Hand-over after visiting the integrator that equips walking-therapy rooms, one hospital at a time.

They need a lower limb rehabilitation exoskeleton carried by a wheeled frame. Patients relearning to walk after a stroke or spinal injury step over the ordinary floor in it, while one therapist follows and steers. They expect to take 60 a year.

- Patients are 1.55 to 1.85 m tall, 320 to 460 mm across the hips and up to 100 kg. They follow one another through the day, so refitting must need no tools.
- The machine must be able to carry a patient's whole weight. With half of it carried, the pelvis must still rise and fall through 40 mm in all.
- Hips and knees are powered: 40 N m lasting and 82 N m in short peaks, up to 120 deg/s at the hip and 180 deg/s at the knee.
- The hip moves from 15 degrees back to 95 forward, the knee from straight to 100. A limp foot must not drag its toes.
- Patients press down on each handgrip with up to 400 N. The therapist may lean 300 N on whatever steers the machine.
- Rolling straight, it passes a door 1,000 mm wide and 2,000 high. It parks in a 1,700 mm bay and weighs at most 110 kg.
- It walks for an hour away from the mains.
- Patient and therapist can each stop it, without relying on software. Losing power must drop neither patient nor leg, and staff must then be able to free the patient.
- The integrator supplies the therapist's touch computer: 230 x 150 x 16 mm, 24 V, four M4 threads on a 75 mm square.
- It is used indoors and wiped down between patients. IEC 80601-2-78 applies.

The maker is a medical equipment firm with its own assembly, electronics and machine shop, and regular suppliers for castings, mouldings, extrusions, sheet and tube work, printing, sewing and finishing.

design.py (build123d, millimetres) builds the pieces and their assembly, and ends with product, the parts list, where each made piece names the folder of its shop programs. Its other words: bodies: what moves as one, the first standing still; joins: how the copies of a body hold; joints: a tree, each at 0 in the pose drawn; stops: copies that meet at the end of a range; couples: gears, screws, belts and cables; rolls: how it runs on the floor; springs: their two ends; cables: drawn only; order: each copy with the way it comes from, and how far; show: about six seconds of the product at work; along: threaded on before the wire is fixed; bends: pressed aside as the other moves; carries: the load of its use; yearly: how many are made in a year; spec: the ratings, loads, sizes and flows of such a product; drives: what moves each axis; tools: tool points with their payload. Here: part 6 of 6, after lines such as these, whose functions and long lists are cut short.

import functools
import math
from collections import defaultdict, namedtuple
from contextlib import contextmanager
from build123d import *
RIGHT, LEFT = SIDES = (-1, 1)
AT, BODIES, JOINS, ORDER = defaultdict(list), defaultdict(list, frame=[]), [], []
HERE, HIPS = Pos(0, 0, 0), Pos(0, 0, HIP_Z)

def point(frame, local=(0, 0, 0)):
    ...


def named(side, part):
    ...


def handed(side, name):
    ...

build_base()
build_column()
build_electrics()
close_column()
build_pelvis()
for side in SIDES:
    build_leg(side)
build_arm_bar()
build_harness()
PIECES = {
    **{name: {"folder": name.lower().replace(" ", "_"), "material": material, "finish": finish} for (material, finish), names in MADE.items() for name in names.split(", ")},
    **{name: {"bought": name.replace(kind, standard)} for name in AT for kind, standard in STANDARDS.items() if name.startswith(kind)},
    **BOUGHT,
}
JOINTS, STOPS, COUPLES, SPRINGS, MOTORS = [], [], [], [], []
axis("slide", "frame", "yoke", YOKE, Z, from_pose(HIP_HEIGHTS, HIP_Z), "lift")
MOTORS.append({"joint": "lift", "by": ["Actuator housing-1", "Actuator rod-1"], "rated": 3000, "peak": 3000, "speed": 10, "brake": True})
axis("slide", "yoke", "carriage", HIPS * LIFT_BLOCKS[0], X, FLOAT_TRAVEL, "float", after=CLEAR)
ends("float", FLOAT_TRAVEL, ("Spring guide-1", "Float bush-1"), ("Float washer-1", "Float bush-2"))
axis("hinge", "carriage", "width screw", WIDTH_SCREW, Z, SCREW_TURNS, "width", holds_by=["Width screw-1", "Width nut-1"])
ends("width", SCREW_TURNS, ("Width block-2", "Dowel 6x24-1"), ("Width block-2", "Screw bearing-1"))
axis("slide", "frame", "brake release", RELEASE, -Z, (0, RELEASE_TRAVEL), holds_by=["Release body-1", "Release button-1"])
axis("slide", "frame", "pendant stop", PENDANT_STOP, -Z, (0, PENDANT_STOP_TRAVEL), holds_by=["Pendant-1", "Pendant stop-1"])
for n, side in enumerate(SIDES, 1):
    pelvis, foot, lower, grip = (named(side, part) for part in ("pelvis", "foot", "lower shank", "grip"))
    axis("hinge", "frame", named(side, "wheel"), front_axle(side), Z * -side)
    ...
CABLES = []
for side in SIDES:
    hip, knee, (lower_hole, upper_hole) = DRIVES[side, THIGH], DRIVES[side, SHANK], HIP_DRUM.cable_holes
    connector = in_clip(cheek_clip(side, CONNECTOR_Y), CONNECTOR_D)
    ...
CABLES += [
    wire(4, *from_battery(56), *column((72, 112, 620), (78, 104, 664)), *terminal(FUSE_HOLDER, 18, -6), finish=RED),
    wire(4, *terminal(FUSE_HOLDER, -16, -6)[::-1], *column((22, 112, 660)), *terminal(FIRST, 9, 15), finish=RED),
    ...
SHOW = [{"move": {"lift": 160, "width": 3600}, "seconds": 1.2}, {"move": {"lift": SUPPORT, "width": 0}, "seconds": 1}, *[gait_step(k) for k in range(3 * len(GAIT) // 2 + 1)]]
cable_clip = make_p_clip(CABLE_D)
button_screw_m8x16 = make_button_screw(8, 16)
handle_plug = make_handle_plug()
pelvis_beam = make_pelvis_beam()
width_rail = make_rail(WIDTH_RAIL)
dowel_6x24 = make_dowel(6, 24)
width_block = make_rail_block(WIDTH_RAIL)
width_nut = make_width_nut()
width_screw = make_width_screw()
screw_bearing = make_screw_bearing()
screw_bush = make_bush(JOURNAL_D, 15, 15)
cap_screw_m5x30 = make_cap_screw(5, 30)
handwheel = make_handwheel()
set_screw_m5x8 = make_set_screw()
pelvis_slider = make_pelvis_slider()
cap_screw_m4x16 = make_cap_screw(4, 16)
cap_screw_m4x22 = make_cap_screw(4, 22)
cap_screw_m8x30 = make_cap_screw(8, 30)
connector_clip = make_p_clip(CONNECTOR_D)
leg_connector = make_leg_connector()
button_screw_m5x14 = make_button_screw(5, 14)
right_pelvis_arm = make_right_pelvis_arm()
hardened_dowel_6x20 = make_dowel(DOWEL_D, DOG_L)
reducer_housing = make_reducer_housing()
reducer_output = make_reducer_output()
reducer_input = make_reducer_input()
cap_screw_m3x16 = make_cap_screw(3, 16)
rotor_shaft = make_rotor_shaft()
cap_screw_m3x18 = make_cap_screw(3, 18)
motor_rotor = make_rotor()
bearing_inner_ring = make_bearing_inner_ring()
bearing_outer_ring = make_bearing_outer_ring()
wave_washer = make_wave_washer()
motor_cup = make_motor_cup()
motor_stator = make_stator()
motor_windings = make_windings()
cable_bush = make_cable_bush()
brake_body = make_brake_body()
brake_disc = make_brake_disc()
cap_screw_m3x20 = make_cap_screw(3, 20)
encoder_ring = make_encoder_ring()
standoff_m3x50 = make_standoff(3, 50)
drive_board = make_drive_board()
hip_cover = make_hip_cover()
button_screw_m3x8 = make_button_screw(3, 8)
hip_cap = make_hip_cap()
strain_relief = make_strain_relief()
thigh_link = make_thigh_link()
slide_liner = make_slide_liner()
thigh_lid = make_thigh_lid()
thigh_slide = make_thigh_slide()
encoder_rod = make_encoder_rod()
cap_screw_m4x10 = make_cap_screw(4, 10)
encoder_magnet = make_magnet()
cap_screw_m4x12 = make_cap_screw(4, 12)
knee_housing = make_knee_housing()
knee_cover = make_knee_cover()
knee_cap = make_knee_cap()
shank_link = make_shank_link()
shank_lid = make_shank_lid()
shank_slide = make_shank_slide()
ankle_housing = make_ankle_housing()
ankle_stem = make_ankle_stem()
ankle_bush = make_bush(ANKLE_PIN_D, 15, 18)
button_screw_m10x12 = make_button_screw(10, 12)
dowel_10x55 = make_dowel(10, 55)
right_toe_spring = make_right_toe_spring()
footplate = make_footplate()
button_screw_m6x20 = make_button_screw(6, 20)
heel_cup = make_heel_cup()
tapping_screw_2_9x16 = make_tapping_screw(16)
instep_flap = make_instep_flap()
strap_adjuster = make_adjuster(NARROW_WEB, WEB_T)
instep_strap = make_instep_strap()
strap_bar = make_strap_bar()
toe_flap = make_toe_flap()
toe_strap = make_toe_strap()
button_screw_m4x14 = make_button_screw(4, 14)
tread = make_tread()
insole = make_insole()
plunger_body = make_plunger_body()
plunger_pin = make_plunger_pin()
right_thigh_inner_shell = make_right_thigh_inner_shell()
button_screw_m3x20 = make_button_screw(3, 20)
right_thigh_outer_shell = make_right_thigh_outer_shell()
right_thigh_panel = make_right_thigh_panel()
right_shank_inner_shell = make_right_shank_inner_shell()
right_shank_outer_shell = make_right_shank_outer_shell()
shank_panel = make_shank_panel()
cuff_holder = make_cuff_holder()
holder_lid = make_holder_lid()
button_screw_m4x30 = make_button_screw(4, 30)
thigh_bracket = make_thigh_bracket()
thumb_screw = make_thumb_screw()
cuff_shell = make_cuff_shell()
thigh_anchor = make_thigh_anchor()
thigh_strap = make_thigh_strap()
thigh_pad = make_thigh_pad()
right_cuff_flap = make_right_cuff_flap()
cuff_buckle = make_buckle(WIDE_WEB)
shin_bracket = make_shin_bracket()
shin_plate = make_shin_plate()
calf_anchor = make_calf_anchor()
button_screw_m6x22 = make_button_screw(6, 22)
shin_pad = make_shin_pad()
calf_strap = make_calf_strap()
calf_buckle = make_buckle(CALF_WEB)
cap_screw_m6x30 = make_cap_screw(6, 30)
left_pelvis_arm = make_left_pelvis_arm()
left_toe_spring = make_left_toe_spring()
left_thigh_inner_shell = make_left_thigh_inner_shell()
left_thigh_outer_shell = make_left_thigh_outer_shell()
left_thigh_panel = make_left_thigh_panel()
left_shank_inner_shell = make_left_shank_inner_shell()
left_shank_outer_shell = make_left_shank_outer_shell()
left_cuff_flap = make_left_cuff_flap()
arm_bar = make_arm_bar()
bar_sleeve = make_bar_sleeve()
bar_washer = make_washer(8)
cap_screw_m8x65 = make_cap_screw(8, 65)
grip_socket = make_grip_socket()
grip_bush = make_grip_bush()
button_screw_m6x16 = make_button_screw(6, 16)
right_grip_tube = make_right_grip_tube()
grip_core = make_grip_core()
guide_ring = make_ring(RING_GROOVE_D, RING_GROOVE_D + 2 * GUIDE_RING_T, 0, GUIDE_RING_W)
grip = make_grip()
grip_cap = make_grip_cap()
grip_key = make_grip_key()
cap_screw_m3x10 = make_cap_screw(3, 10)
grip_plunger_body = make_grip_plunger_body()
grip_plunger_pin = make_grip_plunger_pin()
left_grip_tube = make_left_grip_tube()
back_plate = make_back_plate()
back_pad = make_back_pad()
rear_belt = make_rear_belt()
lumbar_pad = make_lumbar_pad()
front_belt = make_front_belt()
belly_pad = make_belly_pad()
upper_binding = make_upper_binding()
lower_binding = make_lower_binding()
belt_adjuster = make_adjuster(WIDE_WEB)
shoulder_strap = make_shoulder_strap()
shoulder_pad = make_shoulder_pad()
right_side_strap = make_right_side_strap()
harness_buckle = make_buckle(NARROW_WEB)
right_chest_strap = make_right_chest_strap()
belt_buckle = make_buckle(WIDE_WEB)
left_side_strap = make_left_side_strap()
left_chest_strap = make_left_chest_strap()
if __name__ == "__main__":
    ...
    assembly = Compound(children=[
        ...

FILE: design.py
        *[place * button_screw_m8x16 for place in AT["Button screw M8x16"]],  # Button screw M8x16
        *[place * handle_plug for place in AT["Handle plug"]],  # Handle plug
        AT["Pelvis beam"][0] * pelvis_beam,  # Pelvis beam-1
        *[place * width_rail for place in AT["Width rail"]],  # Width rail
        *[place * dowel_6x24 for place in AT["Dowel 6x24"]],  # Dowel 6x24
        *[place * width_block for place in AT["Width block"]],  # Width block
        *[place * width_nut for place in AT["Width nut"]],  # Width nut
        AT["Width screw"][0] * width_screw,  # Width screw-1
        *[place * screw_bearing for place in AT["Screw bearing"]],  # Screw bearing
        *[place * screw_bush for place in AT["Screw bush"]],  # Screw bush
        *[place * cap_screw_m5x30 for place in AT["Cap screw M5x30"]],  # Cap screw M5x30
        AT["Handwheel"][0] * handwheel,  # Handwheel-1
        AT["Set screw M5x8"][0] * set_screw_m5x8,  # Set screw M5x8-1
        *[place * pelvis_slider for place in AT["Pelvis slider"]],  # Pelvis slider
        *[place * cap_screw_m4x16 for place in AT["Cap screw M4x16"]],  # Cap screw M4x16
        *[place * cap_screw_m4x22 for place in AT["Cap screw M4x22"]],  # Cap screw M4x22
        *[place * cap_screw_m8x30 for place in AT["Cap screw M8x30"]],  # Cap screw M8x30
        *[place * connector_clip for place in AT["Connector clip"]],  # Connector clip
        *[place * leg_connector for place in AT["Leg connector"]],  # Leg connector
        *[place * button_screw_m5x14 for place in AT["Button screw M5x14"]],  # Button screw M5x14
        AT["Right pelvis arm"][0] * right_pelvis_arm,  # Right pelvis arm-1
        *[place * hardened_dowel_6x20 for place in AT["Hardened dowel 6x20"]],  # Hardened dowel 6x20
        *[place * reducer_housing for place in AT["Reducer housing"]],  # Reducer housing
        *[place * reducer_output for place in AT["Reducer output"]],  # Reducer output
        *[place * reducer_input for place in AT["Reducer input"]],  # Reducer input
        *[place * cap_screw_m3x16 for place in AT["Cap screw M3x16"]],  # Cap screw M3x16
        *[place * rotor_shaft for place in AT["Rotor shaft"]],  # Rotor shaft
        *[place * cap_screw_m3x18 for place in AT["Cap screw M3x18"]],  # Cap screw M3x18
        *[place * motor_rotor for place in AT["Motor rotor"]],  # Motor rotor
        *[place * bearing_inner_ring for place in AT["Bearing inner ring"]],  # Bearing inner ring
        *[place * bearing_outer_ring for place in AT["Bearing outer ring"]],  # Bearing outer ring
        *[place * wave_washer for place in AT["Wave washer"]],  # Wave washer
        *[place * motor_cup for place in AT["Motor cup"]],  # Motor cup
        *[place * motor_stator for place in AT["Motor stator"]],  # Motor stator
        *[place * motor_windings for place in AT["Motor windings"]],  # Motor windings
        *[place * cable_bush for place in AT["Cable bush"]],  # Cable bush
        *[place * brake_body for place in AT["Brake body"]],  # Brake body
        *[place * brake_disc for place in AT["Brake disc"]],  # Brake disc
        *[place * cap_screw_m3x20 for place in AT["Cap screw M3x20"]],  # Cap screw M3x20
        *[place * encoder_ring for place in AT["Encoder ring"]],  # Encoder ring
        *[place * standoff_m3x50 for place in AT["Standoff M3x50"]],  # Standoff M3x50
        *[place * drive_board for place in AT["Drive board"]],  # Drive board
        *[place * hip_cover for place in AT["Hip cover"]],  # Hip cover
        *[place * button_screw_m3x8 for place in AT["Button screw M3x8"]],  # Button screw M3x8
        *[place * hip_cap for place in AT["Hip cap"]],  # Hip cap
        *[place * strain_relief for place in AT["Strain relief"]],  # Strain relief
        *[place * thigh_link for place in AT["Thigh link"]],  # Thigh link
        *[place * slide_liner for place in AT["Slide liner"]],  # Slide liner
        *[place * thigh_lid for place in AT["Thigh lid"]],  # Thigh lid
        *[place * thigh_slide for place in AT["Thigh slide"]],  # Thigh slide
        *[place * encoder_rod for place in AT["Encoder rod"]],  # Encoder rod
        *[place * cap_screw_m4x10 for place in AT["Cap screw M4x10"]],  # Cap screw M4x10
        *[place * encoder_magnet for place in AT["Encoder magnet"]],  # Encoder magnet
        *[place * cap_screw_m4x12 for place in AT["Cap screw M4x12"]],  # Cap screw M4x12
        *[place * knee_housing for place in AT["Knee housing"]],  # Knee housing
        *[place * knee_cover for place in AT["Knee cover"]],  # Knee cover
        *[place * knee_cap for place in AT["Knee cap"]],  # Knee cap
        *[place * shank_link for place in AT["Shank link"]],  # Shank link
        *[place * shank_lid for place in AT["Shank lid"]],  # Shank lid
        *[place * shank_slide for place in AT["Shank slide"]],  # Shank slide
        *[place * ankle_housing for place in AT["Ankle housing"]],  # Ankle housing
        *[place * ankle_stem for place in AT["Ankle stem"]],  # Ankle stem
        *[place * ankle_bush for place in AT["Ankle bush"]],  # Ankle bush
        *[place * button_screw_m10x12 for place in AT["Button screw M10x12"]],  # Button screw M10x12
        *[place * dowel_10x55 for place in AT["Dowel 10x55"]],  # Dowel 10x55
        AT["Right toe spring"][0] * right_toe_spring,  # Right toe spring-1
        *[place * footplate for place in AT["Footplate"]],  # Footplate
        *[place * button_screw_m6x20 for place in AT["Button screw M6x20"]],  # Button screw M6x20
        *[place * heel_cup for place in AT["Heel cup"]],  # Heel cup
        *[place * tapping_screw_2_9x16 for place in AT["Tapping screw 2.9x16"]],  # Tapping screw 2.9x16
        *[place * instep_flap for place in AT["Instep flap"]],  # Instep flap
        *[place * strap_adjuster for place in AT["Strap adjuster"]],  # Strap adjuster
        *[place * instep_strap for place in AT["Instep strap"]],  # Instep strap
        *[place * strap_bar for place in AT["Strap bar"]],  # Strap bar
        *[place * toe_flap for place in AT["Toe flap"]],  # Toe flap
        *[place * toe_strap for place in AT["Toe strap"]],  # Toe strap
        *[place * button_screw_m4x14 for place in AT["Button screw M4x14"]],  # Button screw M4x14
        *[place * tread for place in AT["Tread"]],  # Tread
        *[place * insole for place in AT["Insole"]],  # Insole
        *[place * plunger_body for place in AT["Plunger body"]],  # Plunger body
        *[place * plunger_pin for place in AT["Plunger pin"]],  # Plunger pin
        AT["Right thigh inner shell"][0] * right_thigh_inner_shell,  # Right thigh inner shell-1
        *[place * button_screw_m3x20 for place in AT["Button screw M3x20"]],  # Button screw M3x20
        AT["Right thigh outer shell"][0] * right_thigh_outer_shell,  # Right thigh outer shell-1
        AT["Right thigh panel"][0] * right_thigh_panel,  # Right thigh panel-1
        AT["Right shank inner shell"][0] * right_shank_inner_shell,  # Right shank inner shell-1
        AT["Right shank outer shell"][0] * right_shank_outer_shell,  # Right shank outer shell-1
        AT["Right cuff flap"][0] * right_cuff_flap,  # Right cuff flap-1
        *[place * shank_panel for place in AT["Shank panel"]],  # Shank panel
        *[place * cuff_holder for place in AT["Cuff holder"]],  # Cuff holder
        *[place * holder_lid for place in AT["Holder lid"]],  # Holder lid
        *[place * button_screw_m4x30 for place in AT["Button screw M4x30"]],  # Button screw M4x30
        *[place * thigh_bracket for place in AT["Thigh bracket"]],  # Thigh bracket
        *[place * thumb_screw for place in AT["Thumb screw"]],  # Thumb screw
        *[place * cuff_shell for place in AT["Cuff shell"]],  # Cuff shell
        *[place * thigh_anchor for place in AT["Thigh anchor"]],  # Thigh anchor
        *[place * thigh_strap for place in AT["Thigh strap"]],  # Thigh strap
        *[place * thigh_pad for place in AT["Thigh pad"]],  # Thigh pad
        *[place * cuff_buckle for place in AT["Cuff buckle"]],  # Cuff buckle
        *[place * shin_bracket for place in AT["Shin bracket"]],  # Shin bracket
        *[place * shin_plate for place in AT["Shin plate"]],  # Shin plate
        *[place * calf_anchor for place in AT["Calf anchor"]],  # Calf anchor
        *[place * button_screw_m6x22 for place in AT["Button screw M6x22"]],  # Button screw M6x22
        *[place * shin_pad for place in AT["Shin pad"]],  # Shin pad
        *[place * calf_strap for place in AT["Calf strap"]],  # Calf strap
        *[place * calf_buckle for place in AT["Calf buckle"]],  # Calf buckle
        *[place * cap_screw_m6x30 for place in AT["Cap screw M6x30"]],  # Cap screw M6x30
        AT["Left pelvis arm"][0] * left_pelvis_arm,  # Left pelvis arm-1
        AT["Left toe spring"][0] * left_toe_spring,  # Left toe spring-1
        AT["Left thigh inner shell"][0] * left_thigh_inner_shell,  # Left thigh inner shell-1
        AT["Left thigh outer shell"][0] * left_thigh_outer_shell,  # Left thigh outer shell-1
        AT["Left thigh panel"][0] * left_thigh_panel,  # Left thigh panel-1
        AT["Left shank inner shell"][0] * left_shank_inner_shell,  # Left shank inner shell-1
        AT["Left shank outer shell"][0] * left_shank_outer_shell,  # Left shank outer shell-1
        AT["Left cuff flap"][0] * left_cuff_flap,  # Left cuff flap-1
        AT["Arm bar"][0] * arm_bar,  # Arm bar-1
        *[place * bar_sleeve for place in AT["Bar sleeve"]],  # Bar sleeve
        *[place * bar_washer for place in AT["Bar washer"]],  # Bar washer
        *[place * cap_screw_m8x65 for place in AT["Cap screw M8x65"]],  # Cap screw M8x65
        *[place * grip_socket for place in AT["Grip socket"]],  # Grip socket
        *[place * grip_bush for place in AT["Grip bush"]],  # Grip bush
        *[place * button_screw_m6x16 for place in AT["Button screw M6x16"]],  # Button screw M6x16
        AT["Right grip tube"][0] * right_grip_tube,  # Right grip tube-1
        *[place * grip_core for place in AT["Grip core"]],  # Grip core
        *[place * guide_ring for place in AT["Guide ring"]],  # Guide ring
        *[place * grip for place in AT["Grip"]],  # Grip
        *[place * grip_cap for place in AT["Grip cap"]],  # Grip cap
        *[place * grip_key for place in AT["Grip key"]],  # Grip key
        *[place * grip_plunger_body for place in AT["Grip plunger body"]],  # Grip plunger body
        *[place * grip_plunger_pin for place in AT["Grip plunger pin"]],  # Grip plunger pin
        *[place * cap_screw_m3x10 for place in AT["Cap screw M3x10"]],  # Cap screw M3x10
        AT["Left grip tube"][0] * left_grip_tube,  # Left grip tube-1
        AT["Back plate"][0] * back_plate,  # Back plate-1
        AT["Back pad"][0] * back_pad,  # Back pad-1
        AT["Rear belt"][0] * rear_belt,  # Rear belt-1
        AT["Lumbar pad"][0] * lumbar_pad,  # Lumbar pad-1
        AT["Front belt"][0] * front_belt,  # Front belt-1
        AT["Belly pad"][0] * belly_pad,  # Belly pad-1
        AT["Upper binding"][0] * upper_binding,  # Upper binding-1
        AT["Lower binding"][0] * lower_binding,  # Lower binding-1
        AT["Belt adjuster"][0] * belt_adjuster,  # Belt adjuster-1
        *[place * shoulder_strap for place in AT["Shoulder strap"]],  # Shoulder strap
        *[place * shoulder_pad for place in AT["Shoulder pad"]],  # Shoulder pad
        AT["Right side strap"][0] * right_side_strap,  # Right side strap-1
        *[place * harness_buckle for place in AT["Harness buckle"]],  # Harness buckle
        AT["Right chest strap"][0] * right_chest_strap,  # Right chest strap-1
        AT["Belt buckle"][0] * belt_buckle,  # Belt buckle-1
        AT["Left side strap"][0] * left_side_strap,  # Left side strap-1
        AT["Left chest strap"][0] * left_chest_strap,  # Left chest strap-1
    ])

product = {
    "name": "Lower limb rehabilitation exoskeleton",
    "yearly": 60,
    "pieces": PIECES,
    "bodies": dict(BODIES),
    # The welds are MAG fillet welds. Machine screws in metal get medium thread lock, but not those that touch ABS; the joins don't list it
    "joins": JOINS,
    "joints": JOINTS,
    "stops": STOPS,
    "couples": COUPLES,
    "springs": SPRINGS,
    "bends": [[f"Brush strip-{n}", f"Cheek-{n}"] for n in (1, 2)],
    "drives": MOTORS,
    "tools": [{"on": "Back plate-1", "at": point(HIPS), "payload_kg": 100}],
    "rolls": {"along": [0, -1, 0], "wheels": [[named(side, joint), f"{name}-{n}"] for n, side in enumerate(SIDES, 1) for joint, name in (("wheel", "Tyre"), ("castor wheels", "Castor wheels"))]},
    # 48 V: battery, 20 A fuse, two contactors in series, controller board; one hybrid cable to each leg (2 x 1.5 mm2, CAN, run line and brake release), through its connector and the hip board to the knee board.
    # The first contactor charges the 2700 uF through the precharge relay and its 47 ohm resistor (1.2 A, 0.6 s); then the second bridges both.
    # At each start the three are closed singly, and the bus voltage shows a welded contact.
    # 24 V, 10 A: battery, 7.5 A fuse, converter, controller board; from there screen, pendant, load pin, the coils, and through a relay the H-bridge of the lift's motor (4 A).
    # The main switch works the converter's on/off input: without 24 V contactors and relay are open too.
    # The lift's potentiometer gives its height, and the load pin the weight that is taken off the wearer, and with it the float's sag; each has its input on the controller.
    # Each drive board: three-phase bridge (7.2 A, limited to 14 A for 2 s) by its 16 A plug and the motor lead, Hall inputs by the Hall lead, 24 V brake output by the brake lead, both encoder chips on its underside.
    # Each of the three stop buttons, two on the hood and one on the pendant, opens two loops. Loop 1 drops the first contactor, loop 2 the second and the precharge relay: either parts the legs from the battery.
    # Either loop also drops the lift's relay and the 24 V run line, whose relay on each drive board cuts gate drivers and brake, whatever the bus still holds. No processor has a part in this.
    # Rescue without power: while the release button is held, the 24 V rescue battery lifts the four brakes (1.2 A), and a key through the plugged hole in the front shell winds the lift down.
    # The brake resistor hangs on the controller's chopper.
    # Charging, 2 A: socket, blocking diode on the controller, 3 A fuse, battery, so the socket's pins are dead; its third pin tells the controller to keep the drives off.
    # A lead with several cores is drawn as one cable, and without its plug
    "cables": CABLES,
    "order": ORDER,
    "show": SHOW,
    "carries": [{"on": ["Back plate-1"], "newtons": 1000}],
    "spec": {
        "grams": 85000,
        "volts": 48,
        "watts": 400,
        "loads": [{"on": handed(side, "grip tube-1"), "newtons": 400, "way": [0, 0, -1]} for side in SIDES] + [{"on": "Push handle-1", "newtons": 300, "way": [0, 0, -1]}],
    },
}
